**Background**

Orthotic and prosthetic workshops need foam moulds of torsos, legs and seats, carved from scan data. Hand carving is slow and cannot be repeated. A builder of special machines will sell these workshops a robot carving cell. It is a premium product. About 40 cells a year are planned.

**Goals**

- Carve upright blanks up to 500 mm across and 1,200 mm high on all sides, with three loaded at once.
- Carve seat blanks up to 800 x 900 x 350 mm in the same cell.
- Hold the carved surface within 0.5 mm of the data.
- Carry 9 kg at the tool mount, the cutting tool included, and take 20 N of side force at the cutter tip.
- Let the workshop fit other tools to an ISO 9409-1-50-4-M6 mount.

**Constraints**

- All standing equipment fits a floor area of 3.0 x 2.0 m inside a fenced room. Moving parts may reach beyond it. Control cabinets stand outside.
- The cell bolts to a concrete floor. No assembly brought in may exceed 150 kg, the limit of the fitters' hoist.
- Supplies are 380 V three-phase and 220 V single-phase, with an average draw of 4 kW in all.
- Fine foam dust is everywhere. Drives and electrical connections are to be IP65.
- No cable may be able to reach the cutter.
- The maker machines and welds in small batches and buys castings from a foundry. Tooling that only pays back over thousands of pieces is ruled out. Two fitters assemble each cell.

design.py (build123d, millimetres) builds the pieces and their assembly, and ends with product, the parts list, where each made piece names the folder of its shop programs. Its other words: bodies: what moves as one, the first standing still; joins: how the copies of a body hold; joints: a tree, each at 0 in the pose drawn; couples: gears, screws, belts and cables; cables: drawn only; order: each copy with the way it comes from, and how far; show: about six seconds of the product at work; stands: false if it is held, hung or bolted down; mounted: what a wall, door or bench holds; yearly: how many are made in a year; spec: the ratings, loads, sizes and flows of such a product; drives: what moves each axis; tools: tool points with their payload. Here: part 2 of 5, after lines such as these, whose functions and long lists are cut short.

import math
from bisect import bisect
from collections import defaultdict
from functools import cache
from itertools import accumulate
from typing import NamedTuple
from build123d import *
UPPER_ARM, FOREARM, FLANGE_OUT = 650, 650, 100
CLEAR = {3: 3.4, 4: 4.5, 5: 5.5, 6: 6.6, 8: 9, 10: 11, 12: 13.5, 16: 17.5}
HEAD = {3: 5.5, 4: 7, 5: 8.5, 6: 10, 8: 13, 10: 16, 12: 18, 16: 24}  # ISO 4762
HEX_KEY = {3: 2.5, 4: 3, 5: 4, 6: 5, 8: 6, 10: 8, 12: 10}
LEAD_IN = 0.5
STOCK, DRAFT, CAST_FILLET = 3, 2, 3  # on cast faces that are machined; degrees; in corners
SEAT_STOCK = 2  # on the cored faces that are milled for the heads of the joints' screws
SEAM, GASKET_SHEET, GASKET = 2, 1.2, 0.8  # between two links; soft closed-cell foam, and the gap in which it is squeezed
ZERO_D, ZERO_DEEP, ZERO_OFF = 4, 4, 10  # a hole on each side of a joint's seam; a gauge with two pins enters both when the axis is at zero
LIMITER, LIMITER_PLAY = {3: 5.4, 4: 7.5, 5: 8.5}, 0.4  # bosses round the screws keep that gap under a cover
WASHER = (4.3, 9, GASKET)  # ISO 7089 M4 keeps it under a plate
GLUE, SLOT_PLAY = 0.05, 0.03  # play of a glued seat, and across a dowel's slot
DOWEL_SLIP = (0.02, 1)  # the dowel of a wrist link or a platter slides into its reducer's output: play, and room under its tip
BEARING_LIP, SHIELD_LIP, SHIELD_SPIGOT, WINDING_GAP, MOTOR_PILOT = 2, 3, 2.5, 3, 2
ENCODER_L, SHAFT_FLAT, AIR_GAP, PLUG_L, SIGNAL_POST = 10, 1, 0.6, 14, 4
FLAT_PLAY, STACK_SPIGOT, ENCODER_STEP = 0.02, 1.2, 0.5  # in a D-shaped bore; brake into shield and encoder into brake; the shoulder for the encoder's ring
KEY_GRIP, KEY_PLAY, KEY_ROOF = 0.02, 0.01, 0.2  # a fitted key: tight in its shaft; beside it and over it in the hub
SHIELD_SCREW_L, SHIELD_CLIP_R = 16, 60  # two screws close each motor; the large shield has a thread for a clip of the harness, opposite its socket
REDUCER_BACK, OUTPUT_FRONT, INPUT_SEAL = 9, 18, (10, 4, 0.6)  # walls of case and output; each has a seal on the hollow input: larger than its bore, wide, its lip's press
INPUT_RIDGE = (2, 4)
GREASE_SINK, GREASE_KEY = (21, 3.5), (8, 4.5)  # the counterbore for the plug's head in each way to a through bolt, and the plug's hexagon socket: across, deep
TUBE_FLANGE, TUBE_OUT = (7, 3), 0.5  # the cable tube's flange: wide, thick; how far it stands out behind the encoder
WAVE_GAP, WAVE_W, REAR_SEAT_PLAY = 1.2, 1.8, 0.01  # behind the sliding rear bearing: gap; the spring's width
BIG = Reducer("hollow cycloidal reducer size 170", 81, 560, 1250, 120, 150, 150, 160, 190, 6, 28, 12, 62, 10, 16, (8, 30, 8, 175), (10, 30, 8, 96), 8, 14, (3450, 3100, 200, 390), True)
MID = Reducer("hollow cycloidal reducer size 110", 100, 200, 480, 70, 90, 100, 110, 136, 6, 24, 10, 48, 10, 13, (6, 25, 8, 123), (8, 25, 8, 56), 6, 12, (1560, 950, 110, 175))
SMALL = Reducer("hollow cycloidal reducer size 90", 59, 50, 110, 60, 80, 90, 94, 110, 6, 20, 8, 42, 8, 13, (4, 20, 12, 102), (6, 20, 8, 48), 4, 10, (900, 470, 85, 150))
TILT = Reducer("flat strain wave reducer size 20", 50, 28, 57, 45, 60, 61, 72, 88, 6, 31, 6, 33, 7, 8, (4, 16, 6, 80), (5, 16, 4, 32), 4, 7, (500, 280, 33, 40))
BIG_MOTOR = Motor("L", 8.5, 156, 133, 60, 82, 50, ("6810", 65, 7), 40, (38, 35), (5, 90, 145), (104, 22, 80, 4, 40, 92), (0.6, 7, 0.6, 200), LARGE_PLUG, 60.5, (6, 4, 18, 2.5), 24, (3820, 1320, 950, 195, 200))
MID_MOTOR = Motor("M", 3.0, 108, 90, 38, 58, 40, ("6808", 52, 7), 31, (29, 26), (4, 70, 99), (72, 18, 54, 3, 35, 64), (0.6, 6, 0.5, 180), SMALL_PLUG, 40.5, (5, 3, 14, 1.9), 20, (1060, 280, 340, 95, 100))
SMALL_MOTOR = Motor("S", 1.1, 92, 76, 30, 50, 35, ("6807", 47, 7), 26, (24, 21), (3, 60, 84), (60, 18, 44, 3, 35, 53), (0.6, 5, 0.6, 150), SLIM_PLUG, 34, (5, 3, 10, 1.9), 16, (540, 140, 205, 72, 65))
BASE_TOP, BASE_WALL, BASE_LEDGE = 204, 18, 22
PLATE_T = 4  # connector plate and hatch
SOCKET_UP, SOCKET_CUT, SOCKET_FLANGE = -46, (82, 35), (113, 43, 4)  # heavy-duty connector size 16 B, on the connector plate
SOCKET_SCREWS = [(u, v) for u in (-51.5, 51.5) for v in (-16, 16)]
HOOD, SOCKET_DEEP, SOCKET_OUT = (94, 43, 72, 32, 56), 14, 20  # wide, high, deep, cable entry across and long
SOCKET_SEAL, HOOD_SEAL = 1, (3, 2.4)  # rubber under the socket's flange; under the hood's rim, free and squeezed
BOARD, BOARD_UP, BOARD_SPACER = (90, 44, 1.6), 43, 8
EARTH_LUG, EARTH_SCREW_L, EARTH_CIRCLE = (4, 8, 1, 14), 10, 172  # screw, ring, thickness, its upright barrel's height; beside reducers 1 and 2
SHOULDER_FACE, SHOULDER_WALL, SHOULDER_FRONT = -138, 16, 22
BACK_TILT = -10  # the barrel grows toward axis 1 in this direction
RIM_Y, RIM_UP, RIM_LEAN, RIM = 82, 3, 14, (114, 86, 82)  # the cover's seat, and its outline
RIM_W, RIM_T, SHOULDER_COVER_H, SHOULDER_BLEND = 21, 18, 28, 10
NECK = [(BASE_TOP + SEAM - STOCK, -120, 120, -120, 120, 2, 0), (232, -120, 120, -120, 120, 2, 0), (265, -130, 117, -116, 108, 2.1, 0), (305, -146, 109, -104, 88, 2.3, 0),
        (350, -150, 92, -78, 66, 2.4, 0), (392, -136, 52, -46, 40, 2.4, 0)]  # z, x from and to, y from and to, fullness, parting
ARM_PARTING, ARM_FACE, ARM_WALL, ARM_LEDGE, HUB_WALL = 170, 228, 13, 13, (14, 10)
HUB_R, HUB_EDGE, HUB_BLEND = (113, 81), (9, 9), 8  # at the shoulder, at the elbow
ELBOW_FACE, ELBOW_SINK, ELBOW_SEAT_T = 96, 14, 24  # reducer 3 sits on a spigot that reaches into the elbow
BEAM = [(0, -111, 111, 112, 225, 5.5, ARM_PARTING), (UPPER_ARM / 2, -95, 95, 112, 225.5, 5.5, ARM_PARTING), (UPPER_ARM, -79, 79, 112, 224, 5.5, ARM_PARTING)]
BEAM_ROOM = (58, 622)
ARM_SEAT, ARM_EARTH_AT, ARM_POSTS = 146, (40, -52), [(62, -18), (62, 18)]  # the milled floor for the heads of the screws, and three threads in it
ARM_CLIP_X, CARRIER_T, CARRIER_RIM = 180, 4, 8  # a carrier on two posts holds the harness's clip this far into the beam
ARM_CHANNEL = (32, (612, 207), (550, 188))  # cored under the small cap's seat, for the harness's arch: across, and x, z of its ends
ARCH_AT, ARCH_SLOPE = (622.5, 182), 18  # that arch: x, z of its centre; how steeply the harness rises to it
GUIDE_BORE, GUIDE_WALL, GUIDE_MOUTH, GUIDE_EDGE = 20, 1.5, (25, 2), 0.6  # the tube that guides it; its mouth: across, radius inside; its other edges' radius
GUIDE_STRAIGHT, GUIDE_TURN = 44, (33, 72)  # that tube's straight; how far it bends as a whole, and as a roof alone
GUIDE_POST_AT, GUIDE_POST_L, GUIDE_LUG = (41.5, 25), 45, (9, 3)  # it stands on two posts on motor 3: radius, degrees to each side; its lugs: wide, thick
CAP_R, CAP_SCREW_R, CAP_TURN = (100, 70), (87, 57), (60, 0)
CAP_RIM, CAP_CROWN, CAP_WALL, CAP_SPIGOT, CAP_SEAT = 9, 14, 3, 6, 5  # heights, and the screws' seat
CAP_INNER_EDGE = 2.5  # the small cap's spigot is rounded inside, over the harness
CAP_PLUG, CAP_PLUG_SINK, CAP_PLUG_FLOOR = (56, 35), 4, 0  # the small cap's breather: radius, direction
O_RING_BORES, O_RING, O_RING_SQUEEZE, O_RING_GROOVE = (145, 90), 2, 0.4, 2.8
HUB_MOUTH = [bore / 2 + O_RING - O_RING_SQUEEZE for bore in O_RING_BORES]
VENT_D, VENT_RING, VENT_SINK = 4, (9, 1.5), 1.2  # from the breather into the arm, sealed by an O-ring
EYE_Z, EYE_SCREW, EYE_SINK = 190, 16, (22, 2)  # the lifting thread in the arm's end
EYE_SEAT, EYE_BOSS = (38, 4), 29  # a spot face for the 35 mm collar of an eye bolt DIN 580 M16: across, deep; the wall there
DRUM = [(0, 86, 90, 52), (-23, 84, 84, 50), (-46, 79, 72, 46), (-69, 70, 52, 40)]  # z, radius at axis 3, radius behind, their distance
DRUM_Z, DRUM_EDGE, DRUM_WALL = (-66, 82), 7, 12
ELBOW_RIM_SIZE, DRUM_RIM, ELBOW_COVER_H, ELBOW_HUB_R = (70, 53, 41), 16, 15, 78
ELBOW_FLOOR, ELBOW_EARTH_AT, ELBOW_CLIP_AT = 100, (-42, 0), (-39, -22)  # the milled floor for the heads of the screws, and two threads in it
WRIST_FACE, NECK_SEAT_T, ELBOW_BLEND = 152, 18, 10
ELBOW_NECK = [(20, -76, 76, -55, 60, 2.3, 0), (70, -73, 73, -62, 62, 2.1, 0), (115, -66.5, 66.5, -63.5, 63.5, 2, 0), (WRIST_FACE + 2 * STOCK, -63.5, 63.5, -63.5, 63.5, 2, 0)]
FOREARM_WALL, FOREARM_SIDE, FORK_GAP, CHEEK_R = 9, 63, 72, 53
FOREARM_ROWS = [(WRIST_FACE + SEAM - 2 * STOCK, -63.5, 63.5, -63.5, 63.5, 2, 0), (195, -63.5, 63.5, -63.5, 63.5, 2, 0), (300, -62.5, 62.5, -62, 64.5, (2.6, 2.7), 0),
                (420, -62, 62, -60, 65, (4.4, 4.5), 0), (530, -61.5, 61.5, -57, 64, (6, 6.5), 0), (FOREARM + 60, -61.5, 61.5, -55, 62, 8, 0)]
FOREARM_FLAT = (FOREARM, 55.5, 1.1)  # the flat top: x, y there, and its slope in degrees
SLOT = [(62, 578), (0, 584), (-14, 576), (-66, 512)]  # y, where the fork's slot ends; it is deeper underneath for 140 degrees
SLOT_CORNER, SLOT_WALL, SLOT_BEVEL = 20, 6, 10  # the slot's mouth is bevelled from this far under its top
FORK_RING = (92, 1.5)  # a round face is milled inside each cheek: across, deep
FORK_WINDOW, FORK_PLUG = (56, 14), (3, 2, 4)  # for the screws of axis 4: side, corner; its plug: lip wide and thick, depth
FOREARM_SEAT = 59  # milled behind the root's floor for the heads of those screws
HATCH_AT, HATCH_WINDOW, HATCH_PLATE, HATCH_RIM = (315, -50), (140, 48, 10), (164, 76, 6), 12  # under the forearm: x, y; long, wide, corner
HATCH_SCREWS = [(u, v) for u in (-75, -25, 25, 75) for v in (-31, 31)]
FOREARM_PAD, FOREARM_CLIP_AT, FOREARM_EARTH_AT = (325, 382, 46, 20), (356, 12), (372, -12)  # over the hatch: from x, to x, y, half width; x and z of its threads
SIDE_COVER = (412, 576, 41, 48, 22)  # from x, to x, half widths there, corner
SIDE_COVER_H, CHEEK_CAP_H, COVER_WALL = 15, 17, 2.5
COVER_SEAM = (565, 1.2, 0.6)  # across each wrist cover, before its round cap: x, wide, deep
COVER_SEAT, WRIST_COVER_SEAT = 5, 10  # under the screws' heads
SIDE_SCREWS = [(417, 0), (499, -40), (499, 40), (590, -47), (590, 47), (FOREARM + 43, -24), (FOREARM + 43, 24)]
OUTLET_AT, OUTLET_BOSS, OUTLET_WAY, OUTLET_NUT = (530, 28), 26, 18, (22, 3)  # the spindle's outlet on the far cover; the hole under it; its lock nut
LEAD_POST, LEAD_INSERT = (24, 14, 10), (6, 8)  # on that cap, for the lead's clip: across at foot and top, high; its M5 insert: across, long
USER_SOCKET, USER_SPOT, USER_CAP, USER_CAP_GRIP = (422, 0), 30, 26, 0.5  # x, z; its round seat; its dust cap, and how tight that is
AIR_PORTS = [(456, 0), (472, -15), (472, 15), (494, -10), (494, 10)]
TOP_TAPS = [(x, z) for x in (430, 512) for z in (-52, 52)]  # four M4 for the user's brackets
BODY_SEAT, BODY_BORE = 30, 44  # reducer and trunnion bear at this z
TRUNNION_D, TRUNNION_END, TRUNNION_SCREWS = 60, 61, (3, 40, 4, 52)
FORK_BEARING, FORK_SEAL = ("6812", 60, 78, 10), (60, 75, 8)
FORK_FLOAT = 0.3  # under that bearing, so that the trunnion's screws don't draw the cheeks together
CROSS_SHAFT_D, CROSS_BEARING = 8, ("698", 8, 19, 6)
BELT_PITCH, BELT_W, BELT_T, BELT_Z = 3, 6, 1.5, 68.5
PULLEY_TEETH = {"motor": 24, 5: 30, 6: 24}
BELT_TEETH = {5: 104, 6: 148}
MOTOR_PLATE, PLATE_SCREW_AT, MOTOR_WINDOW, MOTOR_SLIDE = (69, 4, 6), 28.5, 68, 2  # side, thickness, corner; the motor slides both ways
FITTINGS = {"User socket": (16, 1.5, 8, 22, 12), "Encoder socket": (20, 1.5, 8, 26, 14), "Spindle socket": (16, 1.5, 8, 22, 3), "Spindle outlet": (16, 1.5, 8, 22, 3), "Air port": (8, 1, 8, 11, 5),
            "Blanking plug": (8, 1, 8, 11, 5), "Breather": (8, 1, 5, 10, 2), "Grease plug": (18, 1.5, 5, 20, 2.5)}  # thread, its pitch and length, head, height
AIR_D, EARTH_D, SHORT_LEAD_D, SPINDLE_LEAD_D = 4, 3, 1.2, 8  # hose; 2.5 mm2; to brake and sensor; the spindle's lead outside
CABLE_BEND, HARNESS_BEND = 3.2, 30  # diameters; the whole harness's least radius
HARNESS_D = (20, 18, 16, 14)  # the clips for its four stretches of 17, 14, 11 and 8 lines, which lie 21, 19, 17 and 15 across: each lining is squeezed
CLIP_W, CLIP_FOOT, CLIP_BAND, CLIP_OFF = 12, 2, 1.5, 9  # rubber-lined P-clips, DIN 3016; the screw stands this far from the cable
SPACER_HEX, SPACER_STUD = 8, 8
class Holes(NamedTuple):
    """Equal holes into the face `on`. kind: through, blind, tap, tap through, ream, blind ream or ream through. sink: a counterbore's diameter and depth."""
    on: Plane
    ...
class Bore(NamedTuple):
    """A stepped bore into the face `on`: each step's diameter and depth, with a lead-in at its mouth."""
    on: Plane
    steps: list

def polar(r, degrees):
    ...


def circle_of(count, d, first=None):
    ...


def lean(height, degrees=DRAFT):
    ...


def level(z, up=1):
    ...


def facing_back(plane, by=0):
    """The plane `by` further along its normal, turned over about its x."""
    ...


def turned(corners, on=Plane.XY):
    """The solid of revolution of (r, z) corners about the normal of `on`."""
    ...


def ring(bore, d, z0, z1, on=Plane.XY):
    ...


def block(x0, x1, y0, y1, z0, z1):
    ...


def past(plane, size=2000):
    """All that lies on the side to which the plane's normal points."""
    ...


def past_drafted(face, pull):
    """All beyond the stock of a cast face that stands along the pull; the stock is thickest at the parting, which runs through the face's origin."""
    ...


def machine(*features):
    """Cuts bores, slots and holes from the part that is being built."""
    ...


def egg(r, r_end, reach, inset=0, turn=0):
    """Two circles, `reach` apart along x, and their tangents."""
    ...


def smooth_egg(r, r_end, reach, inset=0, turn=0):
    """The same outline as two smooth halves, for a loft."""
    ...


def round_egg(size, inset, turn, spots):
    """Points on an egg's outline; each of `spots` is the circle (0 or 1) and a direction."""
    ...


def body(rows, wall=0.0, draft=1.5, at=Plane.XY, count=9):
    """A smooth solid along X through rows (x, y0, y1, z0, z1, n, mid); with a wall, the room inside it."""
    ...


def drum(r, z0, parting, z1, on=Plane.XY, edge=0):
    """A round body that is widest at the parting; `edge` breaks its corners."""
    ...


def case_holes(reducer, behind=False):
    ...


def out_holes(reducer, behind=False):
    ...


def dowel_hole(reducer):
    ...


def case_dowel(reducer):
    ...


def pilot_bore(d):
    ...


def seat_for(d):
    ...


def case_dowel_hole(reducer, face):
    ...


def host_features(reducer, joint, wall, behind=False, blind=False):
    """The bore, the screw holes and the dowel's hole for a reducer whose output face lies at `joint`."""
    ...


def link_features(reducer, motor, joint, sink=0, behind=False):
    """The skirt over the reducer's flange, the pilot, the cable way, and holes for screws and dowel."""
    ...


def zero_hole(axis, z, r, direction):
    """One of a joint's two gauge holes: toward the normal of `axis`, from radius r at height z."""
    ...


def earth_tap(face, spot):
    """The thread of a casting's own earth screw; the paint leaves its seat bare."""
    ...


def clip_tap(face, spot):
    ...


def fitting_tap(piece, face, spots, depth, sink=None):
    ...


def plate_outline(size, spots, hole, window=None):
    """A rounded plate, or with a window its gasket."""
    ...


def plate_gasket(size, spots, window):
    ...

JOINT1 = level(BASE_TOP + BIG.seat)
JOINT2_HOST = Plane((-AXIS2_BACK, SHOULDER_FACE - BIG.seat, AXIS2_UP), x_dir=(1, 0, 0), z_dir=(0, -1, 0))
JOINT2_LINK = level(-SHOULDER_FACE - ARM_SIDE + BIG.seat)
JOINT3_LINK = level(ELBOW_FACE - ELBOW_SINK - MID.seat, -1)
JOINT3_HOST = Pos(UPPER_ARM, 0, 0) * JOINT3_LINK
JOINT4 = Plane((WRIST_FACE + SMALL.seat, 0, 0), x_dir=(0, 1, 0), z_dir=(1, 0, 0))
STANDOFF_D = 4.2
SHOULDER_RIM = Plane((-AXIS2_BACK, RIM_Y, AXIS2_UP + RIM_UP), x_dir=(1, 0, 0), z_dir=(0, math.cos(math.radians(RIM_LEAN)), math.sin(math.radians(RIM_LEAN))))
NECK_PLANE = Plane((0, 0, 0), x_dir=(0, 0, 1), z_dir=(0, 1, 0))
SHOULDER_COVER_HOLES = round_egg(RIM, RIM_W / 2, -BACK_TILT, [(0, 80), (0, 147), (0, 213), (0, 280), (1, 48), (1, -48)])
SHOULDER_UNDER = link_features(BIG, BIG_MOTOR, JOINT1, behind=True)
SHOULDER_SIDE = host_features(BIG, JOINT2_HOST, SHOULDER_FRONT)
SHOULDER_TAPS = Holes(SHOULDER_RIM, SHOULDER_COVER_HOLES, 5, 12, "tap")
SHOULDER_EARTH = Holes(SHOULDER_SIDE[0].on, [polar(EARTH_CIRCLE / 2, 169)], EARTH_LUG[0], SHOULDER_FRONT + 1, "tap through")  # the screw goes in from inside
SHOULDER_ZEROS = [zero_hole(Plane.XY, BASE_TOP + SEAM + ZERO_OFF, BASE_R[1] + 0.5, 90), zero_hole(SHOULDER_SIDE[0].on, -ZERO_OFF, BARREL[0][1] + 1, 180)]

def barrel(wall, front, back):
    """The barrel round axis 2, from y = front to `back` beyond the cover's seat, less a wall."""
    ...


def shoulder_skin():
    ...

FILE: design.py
@cache
def shoulder_room():
    floor = JOINT1.origin.Z + BIG.floor
    with BuildPart() as neck:
        add(body(NECK, SHOULDER_WALL, draft=0, at=NECK_PLANE))
        add(past(level(floor, -1)), mode=Mode.SUBTRACT)
        fillet(neck.edges(Select.NEW), CAST_FILLET)
    with BuildPart() as room:
        add(barrel(SHOULDER_WALL, SHOULDER_FACE + SHOULDER_FRONT, -RIM_T))
        fillet(room.faces().filter_by(GeomType.PLANE).edges(), CAST_FILLET)
        add(neck.part)
        extrude(SHOULDER_RIM.offset(-RIM_T - 2) * egg(*RIM, RIM_W, -BACK_TILT), RIM_T + 2 + 2 * STOCK, dir=(0, 1, 0))
        add(ring(0, BIG.body_d - 2 * STOCK, -BIG.seat - SHOULDER_FRONT - 2, -BIG.seat + STOCK + 1, JOINT2_HOST))
    return room.solid()


def make_shoulder():
    with BuildPart() as shoulder:
        add(shoulder_skin())
        add(shoulder_room(), mode=Mode.SUBTRACT)
        add([past(level(BASE_TOP + SEAM, -1)), past(JOINT2_HOST.offset(-BIG.seat)), past(SHOULDER_RIM)], mode=Mode.SUBTRACT)
        machine(*SHOULDER_UNDER, *SHOULDER_SIDE, SHOULDER_TAPS, SHOULDER_EARTH, *SHOULDER_ZEROS)
    return shoulder.part


def limiters(spots, screw):
    return [ring(0, LIMITER[screw], -GASKET, 0, Pos(*spot) * Plane.XY) for spot in spots]


def egg_cover(size, turn, rim, height, spots, screw):
    """A hollow cover with a rounded edge, a flange for its gasket, and a well for each screw."""
    wall, well = COVER_WALL + 0.5, HEAD[screw] + 1.5
    with BuildPart() as hollow:
        extrude(egg(*size, 1 + wall, turn), height - wall)
        fillet(hollow.faces().sort_by(Axis.Z)[-1].edges(), height - wall - 3.5)
        with BuildSketch():
            add(egg(*size, 0, turn))
            add(egg(*size, rim, turn), mode=Mode.SUBTRACT)
        extrude(amount=wall, mode=Mode.SUBTRACT)
        with Locations(*spots):
            Cylinder(well / 2 + wall, 2 * height, mode=Mode.SUBTRACT)
    with BuildPart() as cover:
        extrude(egg(*size, 1, turn), height)
        fillet(cover.faces().sort_by(Axis.Z)[-1].edges(), height - 3.5)
        add(hollow.part, mode=Mode.SUBTRACT)
        add(limiters(spots, screw))
        machine(Holes(level(height), spots, CLEAR[screw], height + GASKET, sink=(well, height - COVER_SEAT)))
    return cover.part


def egg_gasket(size, turn, rim, spots, screw):
    with BuildPart() as gasket:
        with BuildSketch():
            add(egg(*size, 1, turn))
            add(egg(*size, rim, turn), mode=Mode.SUBTRACT)
            with Locations(*spots):
                Circle((LIMITER[screw] + LIMITER_PLAY) / 2, mode=Mode.SUBTRACT)
        extrude(amount=GASKET_SHEET)
    return gasket.part


def make_shoulder_cover():
    return egg_cover(RIM, -BACK_TILT, RIM_W, SHOULDER_COVER_H, SHOULDER_COVER_HOLES, 5)


def make_shoulder_gasket():
    return egg_gasket(RIM, -BACK_TILT, RIM_W, SHOULDER_COVER_HOLES, 5)


# ================================================================ upper arm
ARM_ROOT = JOINT2_LINK.origin.Z - BIG.seat + SEAM
ELBOW_SEAT = ELBOW_FACE - ELBOW_SINK
HUB_AT = [Plane.XY, Pos(UPPER_ARM, 0, 0) * Plane.XY]
CAP_HOLES = [circle_of(3, 2 * r, turn) for r, turn in zip(CAP_SCREW_R, CAP_TURN)]
ARM_INNER = [*link_features(BIG, BIG_MOTOR, JOINT2_LINK), *host_features(MID, JOINT3_HOST, ELBOW_SEAT_T)]
ARM_MOUTHS = [Bore(hub.offset(ARM_FACE), [(2 * r, ARM_LEDGE + 1)]) for hub, r in zip(HUB_AT, HUB_MOUTH)]
ARM_TAPS = [Holes(hub.offset(ARM_FACE), spots, 5, 8.5, "tap") for hub, spots in zip(HUB_AT, CAP_HOLES)]  # blind: they lie outside the O-rings
ARM_VENT = Holes(HUB_AT[1].offset(ARM_FACE), [polar(*CAP_PLUG)], VENT_D, ARM_LEDGE + 2, sink=(VENT_RING[0] + 2 * VENT_RING[1], VENT_SINK))
ARM_FLOOR = JOINT2_LINK.offset(BIG.floor)
ARM_FLOOR_TAPS = [earth_tap(ARM_FLOOR, ARM_EARTH_AT), *(clip_tap(ARM_FLOOR, spot) for spot in ARM_POSTS)]
ARM_ZEROS = [zero_hole(HUB_AT[0], ARM_ROOT + ZERO_OFF, HUB_R[0] - 2, 90), zero_hole(HUB_AT[1], ELBOW_FACE + ZERO_OFF, HUB_R[1] - 2, 0)]
ARM_END = Plane((UPPER_ARM + HUB_R[1], 0, EYE_Z), x_dir=(0, 1, 0), z_dir=(1, 0, 0))
ARM_EYE_SEAT = Holes(ARM_END, [(0, 0)], *EYE_SEAT, "spot through")
ARM_EYE = Holes(ARM_END.offset(-EYE_SEAT[1]), [(0, 0)], EYE_SCREW, EYE_BOSS - EYE_SEAT[1] + 1, "tap through", EYE_SINK)


def hub_skin(r, edge, z0, on):
    top = ARM_FACE + STOCK
    side = r - lean(top - 4 * edge - ARM_PARTING)
    with BuildPart() as hub:
        with BuildSketch(Plane.XZ):
            with BuildLine():
                Polyline((r - edge - 2, top), (0, top), (0, z0), (r - lean(ARM_PARTING - z0), z0), (r, ARM_PARTING), (side, top - 4 * edge))
                TangentArc((side, top - 4 * edge), (r - edge - 2, top), tangent=(-lean(1), 1))
            make_face()
        revolve(axis=Axis.Z)
    return on.location * hub.solid()


@cache
def upper_arm_skin():
    with BuildPart() as skin:
        add(body(BEAM, count=3))
        for r, edge, z, on in zip(HUB_R, HUB_EDGE, (ARM_ROOT - STOCK, ELBOW_FACE), HUB_AT):
            add(hub_skin(r, edge, z, on))
            fillet(skin.edges(Select.NEW), HUB_BLEND)
        add(drum(MID.flange_d / 2 + 1, ELBOW_SEAT - STOCK, ELBOW_FACE + 1, ELBOW_FACE + 1, HUB_AT[1]))
        fillet(skin.edges(Select.NEW), SEAM + 0.5)
    return skin.solid()


@cache
def upper_arm_room():
    ceiling, floors = ARM_FACE - ARM_LEDGE, (ARM_FLOOR.origin.Z + SEAT_STOCK, ELBOW_SEAT + ELBOW_SEAT_T)
    with BuildPart() as beam:
        add(body(BEAM, ARM_WALL, count=3))
        add(block(*BEAM_ROOM, -HUB_R[0], HUB_R[0], 0, ceiling - 1), mode=Mode.INTERSECT)
    with BuildPart() as room:
        add(beam.part)
        for r, wall, mouth, floor, on in zip(HUB_R, HUB_WALL, HUB_MOUTH, floors, HUB_AT):
            add(drum(r - wall, floor, ARM_PARTING, ceiling, on, edge=3))
            add(drum(mouth - STOCK, ceiling - 1, ceiling - 1, ARM_FACE + STOCK, on))
        add(drum(MID.body_d / 2 - STOCK, ELBOW_SEAT - STOCK, floors[1] + 1, floors[1] + 1, HUB_AT[1]))
        start, end = (Vector(x, 0, z) for x, z in ARM_CHANNEL[1:])
        add(ring(0, ARM_CHANNEL[0], 0, (end - start).length, Plane(start, z_dir=end - start)))
        add(ring(0, ARM_SEAT + 2 * STOCK, 0, floors[0]), mode=Mode.SUBTRACT)
        add(block(UPPER_ARM + HUB_R[1] - EYE_BOSS, UPPER_ARM + HUB_R[1], -17, 17, EYE_Z - 17, ceiling + 1) - ring(0, 2 * HUB_MOUTH[1], 0, ARM_FACE, HUB_AT[1]), mode=Mode.SUBTRACT)  # boss of the lifting thread
    return room.solid()


def make_upper_arm():
    with BuildPart() as arm:
        add(upper_arm_skin())
        add(upper_arm_room(), mode=Mode.SUBTRACT)
        add([past(level(ARM_FACE)), ring(0, 3 * HUB_R[0], 0, ARM_ROOT), ring(0, 3 * HUB_R[1], 0, ELBOW_SEAT, HUB_AT[1]), ring(0, ARM_SEAT, 0, STOCK, ARM_FLOOR)], mode=Mode.SUBTRACT)
        machine(*ARM_INNER, *ARM_MOUTHS, *ARM_TAPS, ARM_VENT, ARM_EYE_SEAT, ARM_EYE, *ARM_FLOOR_TAPS, *ARM_ZEROS)
    return arm.part


CARRIER_TAP = Holes(level(CARRIER_T), [(ARM_CLIP_X, HARNESS_D[1] / 2 + CLIP_OFF)], 5, CARRIER_T, "tap through")


def carrier_outline():
    with BuildSketch() as outline:
        Polygon(ARM_POSTS[0], *CARRIER_TAP.at, ARM_POSTS[1], align=None)
        offset(amount=CARRIER_RIM)
        with Locations(*ARM_POSTS):
            Circle(CLEAR[5] / 2, mode=Mode.SUBTRACT)
    return outline.sketch


def make_clip_carrier():
    with BuildPart() as carrier:
        extrude(carrier_outline(), CARRIER_T)
        machine(CARRIER_TAP)
    return carrier.part


ARCH = Plane((ARCH_AT[0], 0, ARCH_AT[1]), z_dir=(0, 1, 0), x_dir=(-lean(1, ARCH_SLOPE), 0, 1))  # about the arch's centre, x toward its start
GUIDE_POSTS = [polar(GUIDE_POST_AT[0], 180 + side * GUIDE_POST_AT[1]) for side in (-1, 1)]
GUIDE_SEAT = facing_back(JOINT3_HOST, -MID.length - MID_MOTOR.brake_at - GUIDE_POST_L)


def make_harness_guide():  # a smooth tube keeps the arch off cap, casting and motor; its roof runs on to over the liner's mouth
    bore, outer, (mouth, flare), (closed, roofed) = GUIDE_BORE / 2, GUIDE_BORE / 2 + GUIDE_WALL, GUIDE_MOUTH, GUIDE_TURN
    start, about = Plane(ARCH.from_local_coords((HARNESS_BEND, 0)), x_dir=ARCH.x_dir, z_dir=-ARCH.y_dir), Axis(ARCH.origin, ARCH.z_dir)
    with BuildPart() as guide:
        with BuildSketch(start):
            Circle(outer)
        revolve(axis=about, revolution_arc=roofed)
        add(turned([(0, 0), (outer, 0), (outer, GUIDE_STRAIGHT - 2 * flare), (mouth / 2, GUIDE_STRAIGHT - flare), (mouth / 2, GUIDE_STRAIGHT), (0, GUIDE_STRAIGHT)], start))
        with BuildSketch(GUIDE_SEAT):
            SlotCenterPoint((GUIDE_POSTS[0][0], 0), GUIDE_POSTS[0], GUIDE_LUG[0])
        extrude(amount=GUIDE_LUG[1])
        with BuildSketch(start):
            Circle(bore)
        revolve(axis=about, revolution_arc=roofed, mode=Mode.SUBTRACT)
        add(ring(0, GUIDE_BORE, 0, GUIDE_STRAIGHT, start), mode=Mode.SUBTRACT)
        fillet(guide.faces().sort_by(Axis(start.origin, start.z_dir))[-1].inner_wires()[0].edges(), flare)
        with BuildSketch(ARCH):  # the floor ends before the liner
            Polygon((0, 0), polar(HARNESS_BEND, closed), polar(HARNESS_BEND, roofed), polar(HARNESS_BEND, roofed + closed), align=None)
        extrude(amount=GUIDE_BORE, both=True, mode=Mode.SUBTRACT)
        ends = guide.faces().filter_by(GeomType.PLANE).sort_by(Axis.X)[-4:]
        fillet([edge for edge in ends.edges() if edge.geom_type != GeomType.LINE], GUIDE_EDGE)
        machine(Holes(GUIDE_SEAT.offset(GUIDE_LUG[1]), GUIDE_POSTS, CLEAR[5], GUIDE_LUG[1]))
    return guide.part


def cap_profile(end):
    """A round cap's half section: a crown with a rounded rim, and a spigot with an O-ring's groove."""
    r, spigot = CAP_R[end], HUB_MOUTH[end] - 0.05
    groove, z = HUB_MOUTH[end] - O_RING + O_RING_SQUEEZE, -(CAP_SPIGOT - O_RING_GROOVE) / 2
    inner = groove - CAP_WALL
    with BuildSketch() as half:
        with BuildLine():
            Polyline((r / 4, CAP_CROWN), (0, CAP_CROWN), (0, CAP_RIM - 1), (inner, CAP_RIM - 1), (inner, -CAP_SPIGOT), (spigot - LEAD_IN, -CAP_SPIGOT), (spigot, LEAD_IN - CAP_SPIGOT), (spigot, z - O_RING_GROOVE),
                     (groove, z - O_RING_GROOVE), (groove, z), (spigot, z), (spigot, 0), (r, 0), (r, CAP_RIM))
            TangentArc((r / 4, CAP_CROWN), (r, CAP_RIM), tangent=(1, 0))
        make_face()
        fillet([v for v in half.vertices() if (v.X, v.Y) == (r, CAP_RIM) or abs(v.X - r) + abs(v.Y - CAP_RIM) < 0.01], CAP_RIM - 3)
        if end:
            fillet(half.vertices().sort_by_distance((inner, -CAP_SPIGOT))[0], CAP_INNER_EDGE)
    return half.face()


def cap_holes(end):
    holes = [Holes(level(CAP_CROWN), CAP_HOLES[end], CLEAR[5], CAP_CROWN, sink=(HEAD[5] + 1.5, CAP_CROWN - CAP_SEAT))]
    return holes + [Holes(level(CAP_CROWN), [polar(*CAP_PLUG)], 8, CAP_CROWN - CAP_PLUG_FLOOR, "tap through", (11, CAP_PLUG_SINK), 1)] * end


def arm_cap(end):
    with BuildPart() as cap:
        revolve(Plane.XZ * cap_profile(end), Axis.Z)
        machine(*cap_holes(end))
    return cap.part


def make_shoulder_cap():
    return arm_cap(0)


def make_elbow_cap():
    return arm_cap(1)


# ================================================================ elbow
ELBOW_RIM = Plane((0, 0, DRUM_Z[0]), x_dir=(-1, 0, 0), z_dir=(0, 0, -1))
ELBOW_COVER_HOLES = round_egg(ELBOW_RIM_SIZE, DRUM_RIM / 2, 0, [(0, 135), (0, -135), (1, 75), (1, -75), (1, 0)])
ELBOW_HUB = link_features(MID, MID_MOTOR, JOINT3_LINK, ELBOW_SINK)
ELBOW_FRONT = host_features(SMALL, JOINT4, NECK_SEAT_T, blind=True)
ELBOW_TAPS = Holes(ELBOW_RIM, ELBOW_COVER_HOLES, 4, 11.5, "tap")
ELBOW_EARTH = earth_tap(JOINT3_LINK.offset(MID.floor), ELBOW_EARTH_AT)
ELBOW_CLIP_TAP = clip_tap(ELBOW_EARTH.on, ELBOW_CLIP_AT)
ELBOW_ZEROS = [zero_hole(Plane.XY, (DRUM_Z[1] + ELBOW_FACE - SEAM) / 2, ELBOW_HUB_R, 0), zero_hole(ELBOW_FRONT[0].on, -ZERO_OFF, ELBOW_NECK[-1][2] + 2, 180)]


def elbow_drum(wall, edge):
    """Straight toward the upper arm and domed toward the cover, less a wall."""
    top = DRUM_Z[1] - wall
    dome = [Pos(0, 0, z) * smooth_egg(*size, wall - z * wall / 200, 180) for z, *size in DRUM]
    with BuildPart() as part:
        add([Solid.make_loft(dome), Solid.make_loft([dome[0], Pos(0, 0, top) * smooth_egg(*DRUM[0][1:], wall + lean(top), 180)], ruled=True)])
        fillet(part.faces().sort_by(Axis.Z)[-1].edges(), edge)
    return part.solid()


@cache
def elbow_skin():
    with BuildPart() as skin:
        add(elbow_drum(0, DRUM_EDGE))
        add(body(ELBOW_NECK, draft=0, count=6))
        fillet(skin.edges(Select.NEW), ELBOW_BLEND)
        add(drum(ELBOW_HUB_R, DRUM_Z[1] - 10, DRUM_Z[1] - 10, ELBOW_FACE - SEAM + STOCK))
        add(past_drafted(JOINT4.offset(-SMALL.seat), (0, 0, 1)), mode=Mode.SUBTRACT)
    return skin.solid()

@cache
def elbow_room():
    ledge, floor = DRUM_Z[0] + DRUM_RIM, ELBOW_EARTH.on.origin.Z - SEAT_STOCK
    with BuildPart() as neck:
        add(body(ELBOW_NECK, DRUM_WALL, draft=0, count=6))
        add(past(JOINT4.offset(-SMALL.seat - NECK_SEAT_T)), mode=Mode.SUBTRACT)
        fillet(neck.edges(Select.NEW), CAST_FILLET)
    with BuildPart() as room:
        add(elbow_drum(DRUM_WALL, 6))
        add(past(level(ledge, -1)), mode=Mode.SUBTRACT)
        fillet(room.edges(Select.NEW), CAST_FILLET)
        add(drum(ELBOW_HUB_R + 3, floor, DRUM_Z[1], DRUM_Z[1]), mode=Mode.SUBTRACT)
        add(neck.part)
        add(ring(0, ELBOW_FLOOR + 2 * STOCK, floor, DRUM_Z[1]), mode=Mode.SUBTRACT)
        extrude(ELBOW_RIM.offset(-DRUM_RIM - 1) * egg(*ELBOW_RIM_SIZE, DRUM_RIM), DRUM_RIM + 1 + STOCK, taper=DRAFT)
        add(ring(0, SMALL.body_d - 2 * STOCK, -SMALL.seat - NECK_SEAT_T - 2, -SMALL.seat + 2 * STOCK, JOINT4))
    return room.solid()


def make_elbow():
    with BuildPart() as elbow:
        add(elbow_skin())
        add(elbow_room(), mode=Mode.SUBTRACT)
        add([past(ELBOW_RIM), past(level(ELBOW_FACE - SEAM)), past(JOINT4.offset(-SMALL.seat)), ring(0, ELBOW_FLOOR, 0, STOCK, ELBOW_EARTH.on)], mode=Mode.SUBTRACT)
        machine(*ELBOW_HUB, *ELBOW_FRONT, ELBOW_TAPS, ELBOW_EARTH, ELBOW_CLIP_TAP, *ELBOW_ZEROS)
    return elbow.part


def make_elbow_cover():
    return egg_cover(ELBOW_RIM_SIZE, 0, DRUM_RIM, ELBOW_COVER_H, ELBOW_COVER_HOLES, 4)


def make_elbow_gasket():
    return egg_gasket(ELBOW_RIM_SIZE, 0, DRUM_RIM, ELBOW_COVER_HOLES, 4)


# ================================================================ forearm with its fork
def pitch_radius(teeth):
    return teeth * BELT_PITCH / (2 * math.pi)


def belt_centres(axis):
    free = (BELT_TEETH[axis] - (PULLEY_TEETH["motor"] + PULLEY_TEETH[axis]) / 2) * BELT_PITCH
    step = pitch_radius(PULLEY_TEETH[axis] - PULLEY_TEETH["motor"])
    return (free + math.sqrt(free ** 2 - 8 * step ** 2)) / 4


FOREARM_PLANE = Plane((0, 0, 0), x_dir=(1, 0, 0), z_dir=(0, 1, 0))
SIDE = {5: level(FOREARM_SIDE), 6: level(-FOREARM_SIDE, -1)}  # the side on which each wrist drive lies
CHEEK = {axis: Pos(FOREARM, 0, 0) * side for axis, side in SIDE.items()}
WRIST_MOTOR_AT = {axis: Pos(FOREARM - belt_centres(axis), 0, 0) * side for axis, side in SIDE.items()}
PLATE_HOLES = [(u * PLATE_SCREW_AT, v * PLATE_SCREW_AT) for u in (-1, 1) for v in (-1, 1)]
TILT_SEAT = FOREARM_SIDE - (BODY_SEAT + TILT.seat - TILT.flange_t)  # depth of the flange's seat in the cheek
CHEEK_T = FOREARM_SIDE - FORK_GAP / 2
FORK_BEARING_SEAT = FOREARM_SIDE - TRUNNION_END + 2 + FORK_BEARING[3]
FOREARM_ROOT = link_features(SMALL, SMALL_MOTOR, JOINT4)
FOREARM_SIDES = {axis: [Holes(SIDE[axis], SIDE_SCREWS, 3, 6, "tap"), Holes(WRIST_MOTOR_AT[axis], PLATE_HOLES, 4, 8, "tap")] for axis in SIDE}
FOREARM_SIDES[5] += [Bore(CHEEK[5], [(TILT.flange_d + 1, TILT_SEAT), (pilot_bore(TILT.body_d), CHEEK_T + 1)]), Holes(CHEEK[5].offset(-TILT_SEAT), case_holes(TILT), 4, 12, "tap"),
                     case_dowel_hole(TILT, CHEEK[5].offset(-TILT_SEAT))]
FOREARM_SIDES[6] += [Bore(CHEEK[6], [(seat_for(FORK_BEARING[2]), FORK_BEARING_SEAT + FORK_FLOAT), (FORK_SEAL[1], FORK_BEARING_SEAT + FORK_SEAL[2] + 2), (pilot_bore(TILT.body_d), CHEEK_T + 1)]),
                     Holes(SIDE[6], [OUTLET_AT], OUTLET_WAY, 16)]
FOREARM_TOP = FOREARM_PLANE.offset(61)
FLAT_TOP = Plane((*FOREARM_FLAT[:2], 0), z_dir=(lean(1, FOREARM_FLAT[2]), 1, 0))
SPOT_DEEP = 3
FOREARM_PORTS = {"User socket": fitting_tap("User socket", FOREARM_TOP, [USER_SOCKET], 13, (USER_SPOT, SPOT_DEEP)), "Air port": fitting_tap("Air port", FOREARM_TOP, AIR_PORTS, 14, (12, SPOT_DEEP + 1))}
FOREARM_TAPS = Holes(FOREARM_TOP, TOP_TAPS, 4, 13, "tap", (7, 2 * SPOT_DEEP))
HATCH = Plane((*HATCH_AT, 0), x_dir=(1, 0, 0), z_dir=(0, -1, 0))
HATCH_FLAT, HATCH_TAPS = HATCH_PLATE[0] / 2 + 4, Holes(HATCH, HATCH_SCREWS, 4, 8.5, "tap")
PAD_FACE = Plane((0, FOREARM_PAD[2], 0), x_dir=(1, 0, 0), z_dir=(0, -1, 0))
PAD_TAPS = [earth_tap(PAD_FACE, FOREARM_EARTH_AT), clip_tap(PAD_FACE, FOREARM_CLIP_AT)]
WRIST_ZERO = FORK_GAP / 2 + ZERO_OFF
FOREARM_ZEROS = [zero_hole(JOINT4, SMALL.floor / 2, FOREARM_ROWS[0][2] + 0.5, 180), zero_hole(CHEEK[5], WRIST_ZERO - FOREARM_SIDE, CHEEK_R + 2, 270)]


def side_outline(inset=0):
    """A wrist cover and its seat: a long, tapered part, and the cheek's round cap."""
    x0, x1, half0, half1, corner = SIDE_COVER
    with BuildSketch() as outline:
        with BuildLine():
            FilletPolyline((x1, half1 - inset), (x0 + inset, half0 - inset), (x0 + inset, inset - half0), (x1, inset - half1), radius=corner - inset)
            Polyline((x1, inset - half1), (x1 + 4, inset - CHEEK_R + 1), (FOREARM, inset - CHEEK_R))
            ThreePointArc((FOREARM, inset - CHEEK_R), (FOREARM + CHEEK_R - inset, 0), (FOREARM, CHEEK_R - inset))
            Polyline((FOREARM, CHEEK_R - inset), (x1 + 4, CHEEK_R - 1 - inset), (x1, half1 - inset))
        make_face()
    return outline.face()


def fork_outline(y, end, grow):
    with BuildSketch(Plane((end - grow, y, 0), x_dir=(1, 0, 0), z_dir=(0, 1, 0))) as outline:
        RectangleRounded(FOREARM + 2 * CHEEK_R - end + grow, FORK_GAP + 2 * (lean(y, 1.2) + grow), SLOT_CORNER + grow, align=(Align.MIN, Align.CENTER))
    return outline.sketch.face().outer_wire()


def fork_slot(grow=0):
    """The gap between the cheeks, with draft both ways from the parting."""
    return Solid.make_loft([fork_outline(y, end, grow) for y, end in SLOT], ruled=True)


def fork_bevel():
    top, end = SLOT[0]
    return Solid.make_loft([fork_outline(top - SLOT_BEVEL + grow, end, grow) for grow in (-3, SLOT_BEVEL)], ruled=True)


def fork_window(grow=0):
    with BuildPart() as window:
        with BuildSketch(Plane.YZ.offset(SLOT[2][1] - 40)):
            RectangleRounded(FORK_WINDOW[0] + 2 * grow, FORK_WINDOW[0] + 2 * grow, FORK_WINDOW[1] + grow)
        extrude(amount=70)
    return window.solid()


def make_fork_plug():
    lip, thick, deep = FORK_PLUG
    with BuildPart() as plug:
        add([fork_window(lip) & fork_slot(-GLUE), fork_window(-1) & fork_slot(deep)])
        add(fork_slot(-thick), mode=Mode.SUBTRACT)
    return plug.part


def hatch_flat(height=0, longer=0):
    """All that lies beyond a height over the hatch's seat."""
    return HATCH.location * block(-HATCH_FLAT - longer, HATCH_FLAT + longer, -100, 100, height, 50)


@cache
def forearm_skin():
    with BuildPart() as seats:
        extrude(side_outline(), FOREARM_SIDE + 2 * STOCK, both=True)
        add([past_drafted(side, (0, 1, 0)) for side in SIDE.values()], mode=Mode.SUBTRACT)
    with BuildPart() as skin:
        add(body(FOREARM_ROWS, at=FOREARM_PLANE, count=12))
        with BuildSketch():  # the cheeks end round
            with Locations((FOREARM, 0)):
                Rectangle(4 * CHEEK_R, 4 * CHEEK_R, align=(Align.MIN, Align.CENTER))
                Circle(CHEEK_R + 3, mode=Mode.SUBTRACT)
        extrude(amount=2 * FOREARM_SIDE, both=True, mode=Mode.SUBTRACT)
        add(past(FLAT_TOP), mode=Mode.SUBTRACT)
        add(seats.part)
        add([fork_slot(), fork_bevel(), past_drafted(facing_back(JOINT4, SEAM - SMALL.seat), (0, 1, 0))], mode=Mode.SUBTRACT)
    return skin.solid()


@cache
def forearm_room():
    with BuildPart() as room:
        add(body(FOREARM_ROWS, FOREARM_WALL, at=FOREARM_PLANE, count=12))
        add(block(JOINT4.origin.X + SMALL.floor + SEAT_STOCK, SIDE_COVER[1] - 4, -100, 100, 13 - FOREARM_SIDE, FOREARM_SIDE - 13), mode=Mode.INTERSECT)
        add([fork_slot(SLOT_WALL), past(FLAT_TOP.offset(-FOREARM_WALL))], mode=Mode.SUBTRACT)
        x0, x1, y, half = FOREARM_PAD
        # the hatch's seat is sunk deeper than the wall is thick, so its rim runs on by a wall's thickness at both ends
        add([hatch_flat(-HATCH_RIM, FOREARM_WALL), block(x0, x1, y, 100, -half, half)], mode=Mode.SUBTRACT)
        add([fork_window(), *(ring(0, MOTOR_WINDOW, -40, 2 * STOCK, on) for on in WRIST_MOTOR_AT.values())])
        with BuildSketch(HATCH.offset(-HATCH_RIM - 1)):
            RectangleRounded(*HATCH_WINDOW)
        extrude(amount=3 * HATCH_RIM)
    return room.solid()


def make_forearm():
    with BuildPart() as forearm:
        add(forearm_skin())
        add(forearm_room(), mode=Mode.SUBTRACT)
        add([past(facing_back(JOINT4, SEAM - SMALL.seat)), *(block(SIDE_COVER[0] - 20, 2 * FOREARM, -100, 100, z, z + 20) for z in (FOREARM_SIDE, -FOREARM_SIDE - 20))], mode=Mode.SUBTRACT)
        add([hatch_flat(), ring(0, FOREARM_SEAT, SMALL.floor, SMALL.floor + STOCK, JOINT4), *(ring(0, FORK_RING[0], -CHEEK_T - 1, FORK_RING[1] - CHEEK_T, cheek) for cheek in CHEEK.values())], mode=Mode.SUBTRACT)
        machine(*FOREARM_ROOT, *FOREARM_SIDES[5], *FOREARM_SIDES[6], *FOREARM_PORTS.values(), FOREARM_TAPS, HATCH_TAPS, *PAD_TAPS, *FOREARM_ZEROS)
    return forearm.part


def make_hatch_plate():  # a hand goes in here to the harness, its plugs and the screws of axis 4
    with BuildPart() as plate:
        extrude(plate_outline(HATCH_PLATE, HATCH_SCREWS, CLEAR[4]), PLATE_T)
    return plate.part


def make_hatch_gasket():
    return plate_gasket(HATCH_PLATE, HATCH_SCREWS, HATCH_WINDOW)


def make_wrist_cover():
    step, well = SIDE_COVER[1] + 2, HEAD[3] + 1

    def shell(inset):
        with BuildPart() as part:
            for height, x0, x1 in ((SIDE_COVER_H, 0, step + inset), (CHEEK_CAP_H, step + inset, 2 * FOREARM)):
                with BuildPart(mode=Mode.PRIVATE) as half:
                    extrude(side_outline(inset), height - inset)
                    fillet(half.faces().sort_by(Axis.Z)[-1].edges(), 4 - inset)
                    add(block(x0, x1, -100, 100, 0, height), mode=Mode.INTERSECT)
                add(half.part)
        return part.solid()

    with BuildPart() as cover:
        add(shell(0))
        add(shell(COVER_WALL) - [ring(0, well + 2.5, 0, CHEEK_CAP_H, Pos(*spot) * Plane.XY) for spot in SIDE_SCREWS], mode=Mode.SUBTRACT)
        x, wide, deep = COVER_SEAM
        add(block(x - wide / 2, x + wide / 2, -100, 100, 1, CHEEK_CAP_H) - shell(deep), mode=Mode.SUBTRACT)
        add(limiters(SIDE_SCREWS, 3))
        machine(Holes(level(CHEEK_CAP_H), SIDE_SCREWS, CLEAR[3], CHEEK_CAP_H + GASKET, sink=(well, CHEEK_CAP_H - WRIST_COVER_SEAT)))
    return cover.part


LEAD_POST_AT = Plane((FOREARM, SPINDLE_LEAD_D / 2 + CLIP_OFF, CHEEK_CAP_H + LEAD_POST[2]))


def make_outlet_cover():  # the far wrist cover carries the spindle's outlet, and the lead's clip on axis 5
    foot, top, high = LEAD_POST
    with BuildPart() as cover:
        add(make_wrist_cover())
        add([Pos(*OUTLET_AT) * ring(0, OUTLET_BOSS, SIDE_COVER_H - 1, CHEEK_CAP_H), turned([(0, 0), (top / 2, 0), (foot / 2, -high), (foot / 2, -high - 1), (0, -high - 1)], LEAD_POST_AT)])
        machine(Holes(level(CHEEK_CAP_H), [OUTLET_AT], FITTINGS["Spindle outlet"][0] + 0.4, CHEEK_CAP_H), Holes(LEAD_POST_AT, [(0, 0)], LEAD_INSERT[0], LEAD_INSERT[1] + 1.5))
    return cover.part


def make_wrist_gasket():
    with BuildPart() as gasket:
        with BuildSketch():
            add(side_outline())
            add(side_outline(COVER_WALL + 1), mode=Mode.SUBTRACT)
            with Locations(*SIDE_SCREWS):
                Circle(4.5)
                Circle((LIMITER[3] + LIMITER_PLAY) / 2, mode=Mode.SUBTRACT)
        extrude(amount=GASKET_SHEET)
    return gasket.part


SOCKET_INSERT, SOCKET_TOP = (SOCKET_CUT[0] - 0.6, SOCKET_CUT[1] - 0.6, 3), GASKET + SOCKET_FLANGE[2]


def make_base_socket():  # on the connector plate, z = 0 at its outer face
    with BuildPart() as socket:
        with BuildSketch(level(GASKET)):
            RectangleRounded(*SOCKET_FLANGE[:2], 3)
        extrude(amount=SOCKET_FLANGE[2])
        with BuildSketch(level(-SOCKET_DEEP)):
            RectangleRounded(*SOCKET_INSERT)
        extrude(amount=SOCKET_DEEP + SOCKET_OUT)
        add([Pos(0, 0, GASKET) * boss for boss in limiters(SOCKET_SCREWS, 4)])
        machine(Holes(level(SOCKET_TOP), SOCKET_SCREWS, CLEAR[4], SOCKET_TOP))
    return socket.part


def make_socket_seal():
    with BuildPart() as seal:
        extrude(plate_outline((*SOCKET_FLANGE[:2], 3), SOCKET_SCREWS, LIMITER[4] + LIMITER_PLAY, (*SOCKET_CUT, 2)), SOCKET_SEAL)
    return seal.part


def make_hood_seal():
    with BuildPart() as seal:
        with BuildSketch(level(SOCKET_TOP)):
            RectangleRounded(HOOD[0] - 1, HOOD[1] - 1, 7.5)
            RectangleRounded(*SOCKET_INSERT, mode=Mode.SUBTRACT)
        extrude(amount=HOOD_SEAL[0])
    return seal.part


def make_hood():  # the harness leaves it sideways
    wide, high, deep, entry, out = HOOD
    with BuildPart() as hood:
        with BuildSketch(level(SOCKET_TOP + HOOD_SEAL[1])):
            RectangleRounded(wide, high, 8)
        extrude(amount=deep - SOCKET_TOP - HOOD_SEAL[1])
        fillet(hood.faces().sort_by(Axis.Z)[-1].edges(), 7)
        side = Plane((wide / 2 - 6, 0, deep - entry / 2 - 5), z_dir=(1, 0, 0))
        add([turned([(0, 0), (entry / 2, 0), (entry / 2, out - 3), (entry / 2 - 3, out), (0, out)], side), side.location * hexagon(entry + 2, 14, 28)])
        with BuildSketch():
            RectangleRounded(SOCKET_CUT[0] - 0.64, SOCKET_CUT[1] - 0.64, 3)
        extrude(amount=SOCKET_OUT, mode=Mode.SUBTRACT)
    return hood.part


# ================================================================ standard parts
def hexagon(across, z0, z1):
    with BuildPart() as part:
        with BuildSketch(level(z0)):
            RegularPolygon(across / 2, 6, major_radius=False)
        extrude(amount=z1 - z0)
    return part.solid()


def make_screw(size, length):  # ISO 4762
    r, tip = HEAD[size] / 2, min(0.12 * size, 0.6)
    with BuildPart() as screw:
        add(turned([(0, -length), (size / 2 - tip, -length), (size / 2, tip - length), (size / 2, 0), (r, 0), (r, 0.9 * size), (0.9 * r, size), (0, size)]))
        add(hexagon(HEX_KEY[size], 0.45 * size, size), mode=Mode.SUBTRACT)
    return screw.part


def make_set_screw(size, length):  # ISO 4026
    tip = min(0.12 * size, 0.6)
    with BuildPart() as screw:
        add(turned([(0, -length), (size / 2 - tip, -length), (size / 2, tip - length), (size / 2, 0), (0, 0)]))
        add(hexagon(size / 2, -0.39 * length, 0), mode=Mode.SUBTRACT)
    return screw.part


def make_dowel(d, length):  # ISO 2338
    return turned([(0, 0), (0.4 * d, 0), (d / 2, 0.1 * d), (d / 2, length - 0.1 * d), (0.4 * d, length), (0, length)])


def make_key(motor):  # DIN 6885-3 A; z = 0 lies on the keyway's floor
    wide, high, long, _ = motor.key
    with BuildPart() as key:
        with BuildSketch():
            SlotOverall(long, wide)
        extrude(amount=high)
    return key.part


def make_insert():
    return ring(5, LEAD_INSERT[0], -LEAD_INSERT[1], 0)


def make_bearing_ring(bore, d, width, outer):
    r, back, play = bore / 2 + 0.16 * (d - bore) + 0.05 * outer, (d if outer else bore) / 2, 0.05 * outer
    z0, z1 = width / 3 + play, 2 * width / 3 - play
    return turned([(back, 0), (r, 0), (r, z0), (r - 0.5, z0), (r - 0.5, z1), (r, z1), (r, width), (back, width)])


def make_lip_seal(bore, d, width, press=0):  # `press`: how far the free lip reaches into the shaft
    r, outer = bore / 2, d / 2
    return turned([(outer, 0), (outer, -width), (outer - 1.5, -width), (outer - 1.5, -1.5), (r + 2.5, -1.5), (r + 1.5, 1 - width), (r - press, 1 - width), (r - press, 2 - width), (r + 1, 0)])


def make_o_ring(bore, cord):
    with BuildPart() as o_ring:
        Torus((bore + cord) / 2, cord / 2)
    return o_ring.part


def make_washer():
    return ring(*WASHER[:2], 0, WASHER[2])


def make_wave_spring(motor):  # it bears on the outer ring only; z = 0 is its middle
    thick, waves, squeeze, _ = motor.spring
    turns, outer = [45 * k / waves for k in range(8 * waves)], motor.bearing[1] - 0.4
    rims = [Edge.make_spline([Vector(*polar(d / 2, turn), (WAVE_GAP + squeeze - thick) / 2 * polar(1, waves * turn)[0] - thick / 2) for turn in turns], periodic=True, parameters=list(range(len(turns) + 1)))
            for d in (outer - 2 * WAVE_W, outer)]
    with BuildPart() as spring:
        add(Solid.extrude(Face.make_surface_from_curves(*rims), (0, 0, thick)))
    return spring.part


def make_standoff():
    return ring(3, STANDOFF_D, 0, PLATE_T + BOARD_SPACER)


def make_toothed_washer():  # DIN 6798 A
    size, d, thick, _ = EARTH_LUG
    with BuildPart() as washer:
        with BuildSketch():
            Circle(d / 2)
            Circle(size / 2 + 0.15, mode=Mode.SUBTRACT)
            with PolarLocations(d / 2, 11):
                Rectangle(2, 0.5, mode=Mode.SUBTRACT)
        extrude(amount=thick)
    return washer.part


def make_earth_lug():
    size, d, thick, high = EARTH_LUG
    with BuildPart() as lug:
        add([ring(size + 0.3, d, 0, thick), block(d / 2 - 1, d, -1.5, 1.5, 0, thick), Pos(d, 0) * ring(0, EARTH_D + 1.5, 0, high)])
    return lug.part


def spacer_tap(length):
    return clip_tap(level(length), (0, 0))


def make_spacer(length):
    with BuildPart() as spacer:
        add([hexagon(SPACER_HEX, 0, length), turned([(0, -SPACER_STUD), (2, -SPACER_STUD), (2.5, 0.5 - SPACER_STUD), (2.5, 0), (0, 0)])])
        machine(spacer_tap(length))
    return spacer.part


def clip_middle(d):
    """Of the cable in a P-clip, from the foot of its screw."""
    return d / 2 + CLIP_OFF, 0, d / 2 + CLIP_BAND


def make_clip(d):
    aside, _, up = clip_middle(d)
    with BuildPart() as clip:
        with BuildSketch(Plane.XZ):
            with Locations((-CLIP_W / 2, 0)):
                Rectangle(CLIP_W / 2 + aside, CLIP_FOOT, align=(Align.MIN, Align.MIN))
            with Locations((aside, up)):
                Circle(up)
                Circle(d / 2, mode=Mode.SUBTRACT)
        extrude(amount=CLIP_W / 2, both=True)
        machine(Holes(level(CLIP_FOOT), [(0, 0)], CLEAR[5], CLIP_FOOT))
    return clip.part


def make_fitting(piece):
    """A threaded socket, air port or vent with its sealing ring; its shoulder is at z = 0."""
    thread, _, length, head, height = FITTINGS[piece]
    return turned([(0, -length), (thread / 2 - 0.5, -length), (thread / 2, 0.5 - length), (thread / 2, 0), (head / 2, 0), (head / 2, 0.4 * height), (0.42 * head, 0.45 * height), (0.42 * head, height), (0, height)])


def make_grease_plug():  # a parallel thread under a flat head, whose shoulder is at z = 0
    thread, _, length, head, height = FITTINGS["Grease plug"]
    with BuildPart() as plug:
        add(turned([(0, -length), (thread / 2 - LEAD_IN, -length), (thread / 2, LEAD_IN - length), (thread / 2, 0), (head / 2, 0), (head / 2, height - LEAD_IN), (head / 2 - LEAD_IN, height), (0, height)]))
        add(hexagon(GREASE_KEY[0], height - GREASE_KEY[1], height), mode=Mode.SUBTRACT)
    return plug.part


def make_socket_cap():
    *_, head, height = FITTINGS["User socket"]
    r, grip = USER_CAP / 2, 0.42 * head - USER_CAP_GRIP / 2
    return turned([(grip, height / 2), (r, height / 2), (r, height), (r - 2, height + 2), (0, height + 2), (0, height), (grip, height)])


def flatted(d, z0, z1, play=0):
    """A shaft, or a bore for it, with a flat toward +x."""
    return ring(0, d + play, z0, z1) - block(d / 2 - SHAFT_FLAT + play / 2, d, -d, d, z0 - 1, z1 + 1)


def keyed_bore(motor, z0, z1):
    """A hub's bore, with its keyway toward +x."""
    wide, high, _, sunk = motor.key
    half = (wide + KEY_PLAY) / 2
    return ring(0, motor.end_d + FLAT_PLAY, z0, z1) + block(0, motor.end_d / 2 - sunk + high + KEY_ROOF, -half, half, z0, z1)


# ================================================================ reducers, bought; z = 0 is the output face
def input_d(motor):
    return motor.hub_d if motor else 2 * CROSS_SHAFT_D


def input_seal(motor):
    return input_d(motor), input_d(motor) + INPUT_SEAL[0], *INPUT_SEAL[1:]


def input_ridge(motor, play=0):
    high, wide = INPUT_RIDGE
    return ring(0, input_d(motor) + 2 * (high + play), -OUTPUT_FRONT - high - wide - play, play - OUTPUT_FRONT - high)


def input_seal_heights(reducer):
    """The fronts of the seals in the case and in the output, which shut the grease in."""
    return REDUCER_BACK - reducer.length, REDUCER_BACK + 1 + INPUT_SEAL[1] - reducer.length


def case_dowel_at(reducer):
    """The dowel's middle lies in the side of the flange that bears on the host."""
    return Pos(*case_dowel(reducer)[0], reducer.flange_t * (reducer is TILT) - reducer.seat)


def case_taps(reducer, motor):
    taps = [Holes(level(-reducer.length, -1), circle_of(4, motor.tie[2]), motor.tie[0], motor.tie[1] - motor.brake_at + 2, "tap")] if motor else []
    behind = [Holes(level(-reducer.seat, -1), case_holes(reducer, True), reducer.case_screws[0], reducer.flange_t, "tap through"), plugged_ways(reducer)]
    return taps + behind * reducer.both_ways


def plugged_ways(reducer):
    """The through bolts go in by these holes in the back wall; screw plugs then shut the grease in. Each stops on its counterbore's floor,
    with its head 1 mm under the motor's seat and its tip 1.5 mm from the output."""
    return fitting_tap("Grease plug", level(-reducer.length, -1), out_holes(reducer, True), REDUCER_BACK, GREASE_SINK)


def through_bolts(reducer):
    size, length = reducer.out_screws[:2]
    return [Holes(level(-reducer.length, -1), out_holes(reducer, True), CLEAR[size], reducer.length, sink=(HEAD[size] + 1, reducer.length - length + reducer.floor))] * reducer.both_ways


def output_taps(reducer):
    size, length = reducer.out_screws[:2]
    return Holes(Plane.XY, out_holes(reducer), size, length - reducer.floor + 1.5, "tap")


def slip_hole(face, spot, dowel):
    play, room = DOWEL_SLIP
    return Bore(Pos(*spot) * face, [(dowel + play, dowel + room)])


def output_dowel_hole(reducer, pressed):
    spots = dowel_hole(reducer)
    return Holes(Plane.XY, spots, reducer.dowel, reducer.dowel, "ream") if pressed else slip_hole(Plane.XY, spots[0], reducer.dowel)


def dowel_length(reducer):
    return 2 * reducer.dowel


def make_reducer_case(reducer, motor=None, neck=0):
    r, flange, back, inside = reducer.body_d / 2, reducer.flange_d / 2, reducer.length, reducer.out_d / 2 + 2
    front, sealed, bore, wall = reducer.seat - reducer.flange_t, reducer.nose + reducer.seal_w, input_d(motor) / 2 + 0.05, REDUCER_BACK - back
    rear = [(motor.pilot_d / 2, -back), (motor.pilot_d / 2, MOTOR_PILOT + 0.5 - back), (bore, MOTOR_PILOT + 0.5 - back)] if motor else [(14, -back), (14, -back - neck), (bore, -back - neck)] if neck else [(bore, -back)]
    seats = dict.fromkeys([(reducer.ring_d / 2, -sealed - reducer.ring_w), (reducer.ring_d / 2, -sealed), (reducer.seal_d / 2, -sealed), (reducer.seal_d / 2, -reducer.nose)])
    with BuildPart() as case:
        add(turned([(r, -reducer.nose), (r, -front), (flange, -front), (flange, -reducer.seat), (r, -reducer.seat), (r, LEAD_IN - back), (r - LEAD_IN, -back), *rear,
                    (bore, wall), (inside, wall), (inside, -sealed - reducer.ring_w), *seats]))
        add(case_dowel_at(reducer) * ring(0, reducer.dowel, -reducer.dowel, reducer.dowel), mode=Mode.SUBTRACT)
        if motor:
            add(ring(0, input_seal(motor)[1], -INPUT_SEAL[1], 0, level(input_seal_heights(reducer)[0])), mode=Mode.SUBTRACT)
        machine(Holes(level(-front), case_holes(reducer), CLEAR[reducer.case_screws[0]], reducer.flange_t), *case_taps(reducer, motor))
    return case.part


def make_reducer_output(reducer, motor=None):
    r, back, cup = reducer.out_d / 2, REDUCER_BACK + 1 - reducer.length, input_d(motor) / 2 + 0.5
    way = motor.tube[0] / 2 + 0.05 if motor else 0
    front = [(way, -TUBE_FLANGE[1]), (way + TUBE_FLANGE[0], -TUBE_FLANGE[1]), (way + TUBE_FLANGE[0], 0)] if motor else [(0, 0)]
    with BuildPart() as output:
        add(turned([*front, (r - LEAD_IN, 0), (r, -LEAD_IN), (r, back), (cup, back), (cup, -OUTPUT_FRONT), (way, -OUTPUT_FRONT)]))
        if motor:
            add([ring(0, input_seal(motor)[1], -INPUT_SEAL[1], 0, level(input_seal_heights(reducer)[1])), input_ridge(motor, 0.05)], mode=Mode.SUBTRACT)
        machine(output_taps(reducer), output_dowel_hole(reducer, pressed=bool(motor)), *through_bolts(reducer))
    return output.part


def make_reducer_input(reducer, motor=None, neck=0, stub=None):
    """Hollow, with a keyed bore for the motor's shaft; or with a stub, whose flat runs between two depths."""
    front, back = -OUTPUT_FRONT - 0.5, -reducer.length - neck
    with BuildPart() as shaft:
        if motor:
            add([ring(0, input_d(motor), back + MOTOR_PILOT + 1, front), input_ridge(motor)])
            add(keyed_bore(motor, back, 0), mode=Mode.SUBTRACT)
        else:
            add([ring(0, input_d(None), back, front), ring(0, CROSS_SHAFT_D, -stub[0], front), flatted(CROSS_SHAFT_D, -stub[1], -stub[0])])
    return shaft.part


def make_roller_ring(reducer, outer):
    top, mean = -reducer.nose - reducer.seal_w, (reducer.out_d + reducer.ring_d) / 2
    return ring(mean + 0.1 if outer else reducer.out_d, reducer.ring_d if outer else mean, top - reducer.ring_w, top)


def make_output_seal(reducer):
    return make_lip_seal(reducer.out_d, reducer.seal_d, reducer.seal_w)


# ================================================================ motors; z = 0 is the housing's front
def housing_profile(motor):
    r, seat, bearing, back, c = motor.housing_d / 2, (motor.stator_d + GLUE) / 2, motor.bearing_seat / 2, -motor.housing_l, LEAD_IN
    return [(bearing - 2, MOTOR_PILOT), (motor.pilot_d / 2 - 0.02 - c, MOTOR_PILOT), (motor.pilot_d / 2 - 0.02, MOTOR_PILOT - c), (motor.pilot_d / 2 - 0.02, 0), (r - c, 0), (r, -c), (r, back + c), (r - c, back),
            (seat + c, back), (seat, back + c), (seat, -motor.stator_at), (seat - 3, -motor.stator_at), (seat - 3, -motor.front_wall), (bearing + c, -motor.front_wall), (bearing, c - motor.front_wall),
            (bearing, -BEARING_LIP), (bearing - 2, -BEARING_LIP)]


def shield_screws(motor):
    return circle_of(2, motor.tie[2])

def housing_holes(motor):
    back, size = level(-motor.housing_l, -1), motor.tie[0]
    return [Holes(back, circle_of(4, motor.tie[2]), CLEAR[size], motor.housing_l), Holes(back, shield_screws(motor), size, SHIELD_SCREW_L - motor.brake_at + motor.housing_l + 1.5, "tap")]
